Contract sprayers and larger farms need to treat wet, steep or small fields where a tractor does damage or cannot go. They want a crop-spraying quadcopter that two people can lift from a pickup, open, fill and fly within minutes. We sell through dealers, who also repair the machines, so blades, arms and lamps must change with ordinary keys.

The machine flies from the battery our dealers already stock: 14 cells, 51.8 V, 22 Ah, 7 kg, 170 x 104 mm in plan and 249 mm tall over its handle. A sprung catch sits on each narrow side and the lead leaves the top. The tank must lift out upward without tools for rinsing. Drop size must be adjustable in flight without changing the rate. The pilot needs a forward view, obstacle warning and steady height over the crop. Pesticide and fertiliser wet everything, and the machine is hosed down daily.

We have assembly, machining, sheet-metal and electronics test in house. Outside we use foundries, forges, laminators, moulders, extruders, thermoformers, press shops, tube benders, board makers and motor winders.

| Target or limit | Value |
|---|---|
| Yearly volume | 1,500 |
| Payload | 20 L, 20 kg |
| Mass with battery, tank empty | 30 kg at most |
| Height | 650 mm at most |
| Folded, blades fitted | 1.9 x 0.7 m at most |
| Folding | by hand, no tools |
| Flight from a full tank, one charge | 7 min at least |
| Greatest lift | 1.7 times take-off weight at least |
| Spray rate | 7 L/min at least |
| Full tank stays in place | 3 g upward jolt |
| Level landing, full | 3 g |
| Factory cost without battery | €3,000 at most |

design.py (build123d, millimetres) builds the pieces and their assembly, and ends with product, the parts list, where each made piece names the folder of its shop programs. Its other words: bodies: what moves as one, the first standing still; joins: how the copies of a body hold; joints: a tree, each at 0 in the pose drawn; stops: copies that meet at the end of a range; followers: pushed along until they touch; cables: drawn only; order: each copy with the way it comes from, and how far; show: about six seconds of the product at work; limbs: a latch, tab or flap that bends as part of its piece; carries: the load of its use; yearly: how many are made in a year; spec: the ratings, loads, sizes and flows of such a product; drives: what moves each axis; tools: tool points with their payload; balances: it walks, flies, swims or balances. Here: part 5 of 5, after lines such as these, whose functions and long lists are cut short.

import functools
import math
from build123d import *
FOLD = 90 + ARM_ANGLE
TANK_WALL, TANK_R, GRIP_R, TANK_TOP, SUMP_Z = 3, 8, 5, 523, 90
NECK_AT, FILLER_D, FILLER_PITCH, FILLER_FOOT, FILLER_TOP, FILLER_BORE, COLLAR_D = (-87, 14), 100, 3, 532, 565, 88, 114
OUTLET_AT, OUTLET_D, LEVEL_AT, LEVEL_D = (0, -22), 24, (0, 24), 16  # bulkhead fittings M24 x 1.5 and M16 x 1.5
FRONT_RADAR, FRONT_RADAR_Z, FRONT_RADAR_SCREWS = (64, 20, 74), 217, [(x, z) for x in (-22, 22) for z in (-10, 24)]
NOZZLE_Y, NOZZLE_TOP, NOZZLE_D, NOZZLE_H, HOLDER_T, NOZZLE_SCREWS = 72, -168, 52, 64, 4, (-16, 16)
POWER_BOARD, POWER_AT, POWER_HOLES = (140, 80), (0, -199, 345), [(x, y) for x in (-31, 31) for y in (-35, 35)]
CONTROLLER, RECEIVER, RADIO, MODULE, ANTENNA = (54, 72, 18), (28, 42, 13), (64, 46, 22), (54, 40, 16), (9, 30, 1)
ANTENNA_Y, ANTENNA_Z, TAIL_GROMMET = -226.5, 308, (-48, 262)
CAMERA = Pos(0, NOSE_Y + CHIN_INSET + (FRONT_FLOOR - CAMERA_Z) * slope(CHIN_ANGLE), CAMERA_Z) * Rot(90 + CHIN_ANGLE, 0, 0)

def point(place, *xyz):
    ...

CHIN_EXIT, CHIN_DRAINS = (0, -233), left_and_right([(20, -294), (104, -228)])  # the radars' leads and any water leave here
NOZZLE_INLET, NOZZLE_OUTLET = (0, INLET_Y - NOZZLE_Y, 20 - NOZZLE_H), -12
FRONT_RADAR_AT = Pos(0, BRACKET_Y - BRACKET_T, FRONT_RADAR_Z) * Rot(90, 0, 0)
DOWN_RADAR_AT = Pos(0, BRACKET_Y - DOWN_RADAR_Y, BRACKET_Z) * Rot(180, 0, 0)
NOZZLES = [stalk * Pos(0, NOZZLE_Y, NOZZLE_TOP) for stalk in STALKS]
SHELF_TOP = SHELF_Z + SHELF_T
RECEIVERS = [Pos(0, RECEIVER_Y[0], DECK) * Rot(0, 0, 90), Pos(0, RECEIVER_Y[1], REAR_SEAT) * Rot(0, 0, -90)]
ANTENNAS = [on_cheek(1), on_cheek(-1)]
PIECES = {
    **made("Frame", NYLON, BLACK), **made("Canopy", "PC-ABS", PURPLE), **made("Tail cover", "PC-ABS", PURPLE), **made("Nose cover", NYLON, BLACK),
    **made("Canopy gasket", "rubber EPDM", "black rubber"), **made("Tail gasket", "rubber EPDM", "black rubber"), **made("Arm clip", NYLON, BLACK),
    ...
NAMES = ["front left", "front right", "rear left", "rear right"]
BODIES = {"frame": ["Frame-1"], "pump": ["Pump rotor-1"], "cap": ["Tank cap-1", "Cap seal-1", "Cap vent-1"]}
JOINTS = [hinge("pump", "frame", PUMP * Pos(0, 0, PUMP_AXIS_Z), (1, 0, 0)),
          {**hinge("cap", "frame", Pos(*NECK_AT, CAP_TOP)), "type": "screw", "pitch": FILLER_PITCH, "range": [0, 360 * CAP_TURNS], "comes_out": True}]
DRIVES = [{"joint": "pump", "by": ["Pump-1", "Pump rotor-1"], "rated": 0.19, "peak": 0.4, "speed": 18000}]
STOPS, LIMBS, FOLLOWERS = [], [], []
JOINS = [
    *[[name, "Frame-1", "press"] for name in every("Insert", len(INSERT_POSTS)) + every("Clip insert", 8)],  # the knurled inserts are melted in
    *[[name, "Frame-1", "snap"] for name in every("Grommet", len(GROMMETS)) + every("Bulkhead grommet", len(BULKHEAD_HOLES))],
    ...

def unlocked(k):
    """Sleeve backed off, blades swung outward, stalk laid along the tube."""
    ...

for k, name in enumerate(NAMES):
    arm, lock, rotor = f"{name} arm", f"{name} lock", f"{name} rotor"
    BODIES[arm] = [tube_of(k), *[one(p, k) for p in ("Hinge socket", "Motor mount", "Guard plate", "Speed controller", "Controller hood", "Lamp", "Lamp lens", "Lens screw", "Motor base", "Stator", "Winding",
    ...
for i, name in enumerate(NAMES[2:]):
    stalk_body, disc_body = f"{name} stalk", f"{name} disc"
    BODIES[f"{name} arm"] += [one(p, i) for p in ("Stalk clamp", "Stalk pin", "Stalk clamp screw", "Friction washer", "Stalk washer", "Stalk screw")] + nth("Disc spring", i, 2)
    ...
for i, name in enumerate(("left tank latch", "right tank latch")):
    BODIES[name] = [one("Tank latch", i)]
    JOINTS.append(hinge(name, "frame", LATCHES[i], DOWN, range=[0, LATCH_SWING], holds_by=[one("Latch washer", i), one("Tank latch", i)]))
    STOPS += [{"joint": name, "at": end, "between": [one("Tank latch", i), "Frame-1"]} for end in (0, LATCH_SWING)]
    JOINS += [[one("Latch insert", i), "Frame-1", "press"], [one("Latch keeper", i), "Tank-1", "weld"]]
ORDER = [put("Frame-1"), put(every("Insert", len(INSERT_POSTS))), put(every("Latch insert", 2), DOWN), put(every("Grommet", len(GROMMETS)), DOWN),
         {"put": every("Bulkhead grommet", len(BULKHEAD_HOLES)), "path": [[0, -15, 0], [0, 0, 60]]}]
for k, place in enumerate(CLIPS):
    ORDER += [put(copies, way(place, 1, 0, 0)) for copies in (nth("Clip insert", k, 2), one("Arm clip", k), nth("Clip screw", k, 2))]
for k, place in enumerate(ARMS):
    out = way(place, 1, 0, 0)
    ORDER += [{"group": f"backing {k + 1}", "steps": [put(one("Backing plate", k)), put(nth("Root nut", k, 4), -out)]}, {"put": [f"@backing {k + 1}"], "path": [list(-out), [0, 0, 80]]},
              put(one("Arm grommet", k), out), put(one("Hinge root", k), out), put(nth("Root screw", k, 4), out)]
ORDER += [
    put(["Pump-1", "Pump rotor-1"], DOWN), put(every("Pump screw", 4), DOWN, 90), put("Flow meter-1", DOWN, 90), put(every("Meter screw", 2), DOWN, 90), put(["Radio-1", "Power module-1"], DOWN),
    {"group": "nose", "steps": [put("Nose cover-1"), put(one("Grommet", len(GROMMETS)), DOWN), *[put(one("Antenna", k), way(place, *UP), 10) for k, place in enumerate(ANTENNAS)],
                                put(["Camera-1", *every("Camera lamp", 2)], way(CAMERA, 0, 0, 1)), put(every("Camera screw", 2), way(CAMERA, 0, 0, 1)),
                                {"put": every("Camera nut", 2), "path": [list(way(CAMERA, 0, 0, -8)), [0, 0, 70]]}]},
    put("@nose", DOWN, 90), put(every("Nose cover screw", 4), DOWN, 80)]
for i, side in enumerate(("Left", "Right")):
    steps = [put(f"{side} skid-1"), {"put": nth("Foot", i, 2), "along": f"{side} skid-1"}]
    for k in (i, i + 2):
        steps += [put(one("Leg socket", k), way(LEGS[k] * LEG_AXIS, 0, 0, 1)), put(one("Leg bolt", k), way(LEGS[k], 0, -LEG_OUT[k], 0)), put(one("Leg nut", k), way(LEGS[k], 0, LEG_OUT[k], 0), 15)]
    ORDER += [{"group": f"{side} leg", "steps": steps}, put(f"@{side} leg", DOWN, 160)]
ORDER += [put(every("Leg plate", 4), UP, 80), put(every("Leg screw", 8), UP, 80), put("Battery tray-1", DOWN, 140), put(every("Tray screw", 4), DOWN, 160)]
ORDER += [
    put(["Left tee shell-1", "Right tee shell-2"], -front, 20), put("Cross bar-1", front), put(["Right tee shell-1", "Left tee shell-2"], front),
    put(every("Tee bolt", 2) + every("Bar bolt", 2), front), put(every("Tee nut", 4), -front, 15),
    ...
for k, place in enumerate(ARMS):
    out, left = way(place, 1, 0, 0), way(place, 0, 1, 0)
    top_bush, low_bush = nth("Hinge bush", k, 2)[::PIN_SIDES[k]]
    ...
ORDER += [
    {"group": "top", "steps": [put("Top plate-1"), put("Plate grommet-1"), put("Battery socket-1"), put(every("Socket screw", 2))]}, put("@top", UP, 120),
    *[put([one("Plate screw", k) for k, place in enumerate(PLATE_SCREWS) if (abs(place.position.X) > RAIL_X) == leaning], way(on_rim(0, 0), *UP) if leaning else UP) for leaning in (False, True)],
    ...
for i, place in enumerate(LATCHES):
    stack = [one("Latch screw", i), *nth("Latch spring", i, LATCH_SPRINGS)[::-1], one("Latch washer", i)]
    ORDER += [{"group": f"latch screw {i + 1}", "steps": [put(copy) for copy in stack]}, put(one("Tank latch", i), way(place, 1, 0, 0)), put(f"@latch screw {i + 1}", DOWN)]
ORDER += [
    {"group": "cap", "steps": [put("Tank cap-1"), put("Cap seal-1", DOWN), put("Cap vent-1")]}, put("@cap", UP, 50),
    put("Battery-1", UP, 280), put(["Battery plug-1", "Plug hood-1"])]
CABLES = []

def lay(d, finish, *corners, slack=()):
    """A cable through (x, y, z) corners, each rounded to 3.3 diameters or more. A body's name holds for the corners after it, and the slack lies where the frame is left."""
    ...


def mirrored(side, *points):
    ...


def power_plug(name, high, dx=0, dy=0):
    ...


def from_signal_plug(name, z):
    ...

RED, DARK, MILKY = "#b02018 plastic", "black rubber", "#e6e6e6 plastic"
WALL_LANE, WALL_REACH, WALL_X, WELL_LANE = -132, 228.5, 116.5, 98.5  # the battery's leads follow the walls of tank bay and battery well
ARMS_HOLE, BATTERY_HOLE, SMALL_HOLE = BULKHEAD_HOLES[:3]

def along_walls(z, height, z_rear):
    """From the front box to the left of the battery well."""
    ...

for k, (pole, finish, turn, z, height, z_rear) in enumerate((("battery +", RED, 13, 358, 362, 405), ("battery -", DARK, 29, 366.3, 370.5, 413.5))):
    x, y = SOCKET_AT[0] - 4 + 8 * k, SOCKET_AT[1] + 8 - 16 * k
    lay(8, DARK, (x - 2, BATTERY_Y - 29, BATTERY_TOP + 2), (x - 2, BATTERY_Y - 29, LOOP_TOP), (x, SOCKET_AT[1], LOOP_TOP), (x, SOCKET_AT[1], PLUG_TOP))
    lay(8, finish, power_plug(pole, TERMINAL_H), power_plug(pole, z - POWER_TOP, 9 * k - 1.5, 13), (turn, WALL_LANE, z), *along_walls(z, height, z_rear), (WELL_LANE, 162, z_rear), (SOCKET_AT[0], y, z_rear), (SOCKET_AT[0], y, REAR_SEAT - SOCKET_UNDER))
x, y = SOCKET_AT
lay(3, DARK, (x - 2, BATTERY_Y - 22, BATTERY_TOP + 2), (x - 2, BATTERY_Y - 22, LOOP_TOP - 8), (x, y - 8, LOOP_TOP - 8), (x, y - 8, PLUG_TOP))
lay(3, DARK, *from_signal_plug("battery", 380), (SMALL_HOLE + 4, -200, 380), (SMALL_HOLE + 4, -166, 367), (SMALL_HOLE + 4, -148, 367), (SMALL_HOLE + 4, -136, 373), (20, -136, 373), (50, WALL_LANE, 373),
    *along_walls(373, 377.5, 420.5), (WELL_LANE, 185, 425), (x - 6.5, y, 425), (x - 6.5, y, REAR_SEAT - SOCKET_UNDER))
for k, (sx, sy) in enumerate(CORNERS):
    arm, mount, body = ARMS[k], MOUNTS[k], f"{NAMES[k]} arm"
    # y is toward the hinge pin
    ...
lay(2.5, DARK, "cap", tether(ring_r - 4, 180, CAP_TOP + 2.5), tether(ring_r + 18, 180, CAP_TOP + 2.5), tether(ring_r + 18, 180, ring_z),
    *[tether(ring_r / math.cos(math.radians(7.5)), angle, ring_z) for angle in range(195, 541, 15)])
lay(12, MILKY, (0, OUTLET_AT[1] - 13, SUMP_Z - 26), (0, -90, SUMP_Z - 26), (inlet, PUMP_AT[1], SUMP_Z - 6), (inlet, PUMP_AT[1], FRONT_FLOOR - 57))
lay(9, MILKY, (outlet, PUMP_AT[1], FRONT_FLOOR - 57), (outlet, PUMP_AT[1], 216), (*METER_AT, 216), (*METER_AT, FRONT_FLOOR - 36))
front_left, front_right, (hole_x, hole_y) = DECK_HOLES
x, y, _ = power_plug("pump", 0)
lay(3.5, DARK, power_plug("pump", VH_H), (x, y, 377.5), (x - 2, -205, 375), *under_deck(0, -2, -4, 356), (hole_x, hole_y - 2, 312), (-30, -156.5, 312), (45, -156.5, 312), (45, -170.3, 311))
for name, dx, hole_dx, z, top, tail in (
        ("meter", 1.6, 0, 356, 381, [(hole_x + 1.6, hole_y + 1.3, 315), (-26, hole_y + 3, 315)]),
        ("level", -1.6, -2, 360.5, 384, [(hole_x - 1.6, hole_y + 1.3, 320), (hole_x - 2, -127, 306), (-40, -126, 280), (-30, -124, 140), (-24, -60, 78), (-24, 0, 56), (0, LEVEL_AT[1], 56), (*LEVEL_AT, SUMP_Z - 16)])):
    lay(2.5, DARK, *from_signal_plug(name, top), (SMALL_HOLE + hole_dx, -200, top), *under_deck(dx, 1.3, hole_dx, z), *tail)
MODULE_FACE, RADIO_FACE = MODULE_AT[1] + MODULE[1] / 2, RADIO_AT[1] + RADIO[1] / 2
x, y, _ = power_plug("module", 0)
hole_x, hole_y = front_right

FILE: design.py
for dy, z, socket, lead in ((1.7, 315, -34, [power_plug("module", 9), (x, y, 368), (0, -241, 368), (-60, -241, 368), (hole_x, hole_y + 1.7, 368)]),
                            (-1.7, 318, -58, [*from_signal_plug("supply", 360), (hole_x, hole_y - 1.7, 360)])):
    lay(2.5, RED, *lead, (hole_x, hole_y + dy, z), (socket, hole_y + dy, z), (socket, MODULE_FACE - 2, 317))
hole_x, hole_y = front_left
for name, (dx, dy), z, tail in (
        ("radio", (-1.6, 1.6), 368, [(hole_x - 1.6, hole_y + 1.6, 315), (58, hole_y + 1.6, 315), (58, RADIO_FACE - 2, 315)]),
        ("camera", (1.6, -1.6), 356, [(hole_x + 1.6, hole_y - 1.6, 298), (0, -272, 296), point(CAMERA, 0, 0, -14), CAMERA.position]),
        ("front radar", (1.6, 1.6), 360, [(hole_x + 1.6, hole_y + 1.6, 288), (2, CHIN_EXIT[1], 288), (2, CHIN_EXIT[1], 262), (2, -228, 245), (2, -228, FRONT_RADAR_Z + 8), point(FRONT_RADAR_AT, 0, 8, -9)]),
        ("down radar", (-1.6, -1.6), 364, [(hole_x - 1.6, hole_y - 1.6, 293), (-2, CHIN_EXIT[1], 293), (-2, CHIN_EXIT[1], 262), point(DOWN_RADAR_AT, 0, -24, -70), point(DOWN_RADAR_AT, 0, -24, -8)])):
    lay(2.5, DARK, *from_signal_plug(name, z), (hole_x + dx - 6, -256, z), (hole_x + dx, hole_y + dy, z), *tail)
for socket, place in zip((46, 22), ANTENNAS):
    end = point(place, 0, 0, ANTENNA[2])
    lay(1.4, DARK, (socket, RADIO_FACE - 2, 315), (socket, -222.5, 315), (math.copysign(104, end.X), -222.5, ANTENNA_Z), end)

# On the deck
x, y, _ = power_plug("spray", 0)
lay(2.5, DARK, *from_signal_plug("spray", 374), (x, y, 374), power_plug("spray", 8))
CONTROLLER_FACE, CONTROLLER_Z = POWER_AT[1] - CONTROLLER[1] / 2, SHELF_TOP + CONTROLLER[2] / 2
for name, x in (("controller", 6), ("sensors", -6)):
    lay(3.5, DARK, *from_signal_plug(name, CONTROLLER_Z), (x, CONTROLLER_FACE + 2, CONTROLLER_Z))
nose, tail = (point(place, -6, 2 - RECEIVER[1] / 2, RECEIVER[2] / 2) for place in RECEIVERS)
lay(2, DARK, nose, (28, nose.Y, nose.Z), (28, nose.Y, 355), (18, -262, CONTROLLER_Z), (18, CONTROLLER_FACE + 2, CONTROLLER_Z))
lay(2, DARK, (-18, CONTROLLER_FACE + 2, CONTROLLER_Z), (-18, -252, CONTROLLER_Z), (-24, -252, 378), (-24, -200, 378), (SMALL_HOLE - 4, -166, 367), (SMALL_HOLE - 4, WALL_LANE, 367),
    *mirrored(-1, *along_walls(367, 370, 413), (WELL_LANE, 256, 425)), (*TAIL_GROMMET, 425), (*TAIL_GROMMET, tail.Z + 1), (tail.X - 9, tail.Y, tail.Z), tail)

FLOWS = [{"of": "water", "bar": 0, "in": [*NECK_AT, FILLER_TOP - 3], "out": [OUTLET_AT[0], OUTLET_AT[1] - 25, SUMP_Z - 26], "bore": 4},
         *[{"of": "water", "bar": 2, "in": point(place, *NOZZLE_INLET[:2], NOZZLE_INLET[2] - 2), "out": point(place, 0, NOZZLE_OUTLET, 1 - NOZZLE_H), "bore": 4} for place in NOZZLES]]
SPIN = {**{f"{name} rotor": 1440 for name in NAMES}, **{f"{name} disc": 2880 for name in NAMES[2:]}, "pump": 2160}
product = {
    "name": "20 L crop-spraying quadcopter", "yearly": 1500, "pieces": PIECES, "bodies": BODIES, "joins": JOINS, "joints": JOINTS, "stops": STOPS, "limbs": LIMBS, "followers": FOLLOWERS,
    "drives": DRIVES, "tools": [{"on": "Tank-1", "at": [0, 0, 330], "payload_kg": 20}], "balances": True, "cables": CABLES, "order": ORDER,
    "carries": [{"on": ["Tank-1"], "newtons": 200}],
    "show": [{"move": SPIN, "seconds": 3, "steady": True},
             {"move": {joint: value for k in range(4) for joint, value in unlocked(k).items()}, "seconds": 1},
             # One side is folded before the other, which keeps the weight over the feet when the battery is out
             *[{"move": {f"{NAMES[k]} arm": FOLD}, "seconds": 0.7} for k in (2, 0, 3, 1)]],
    "spec": {"grams": 25000, "size": [None, None, 575], "volts": 51.8, "flows": FLOWS}}  # 18 kg dry and a battery of 7 kg
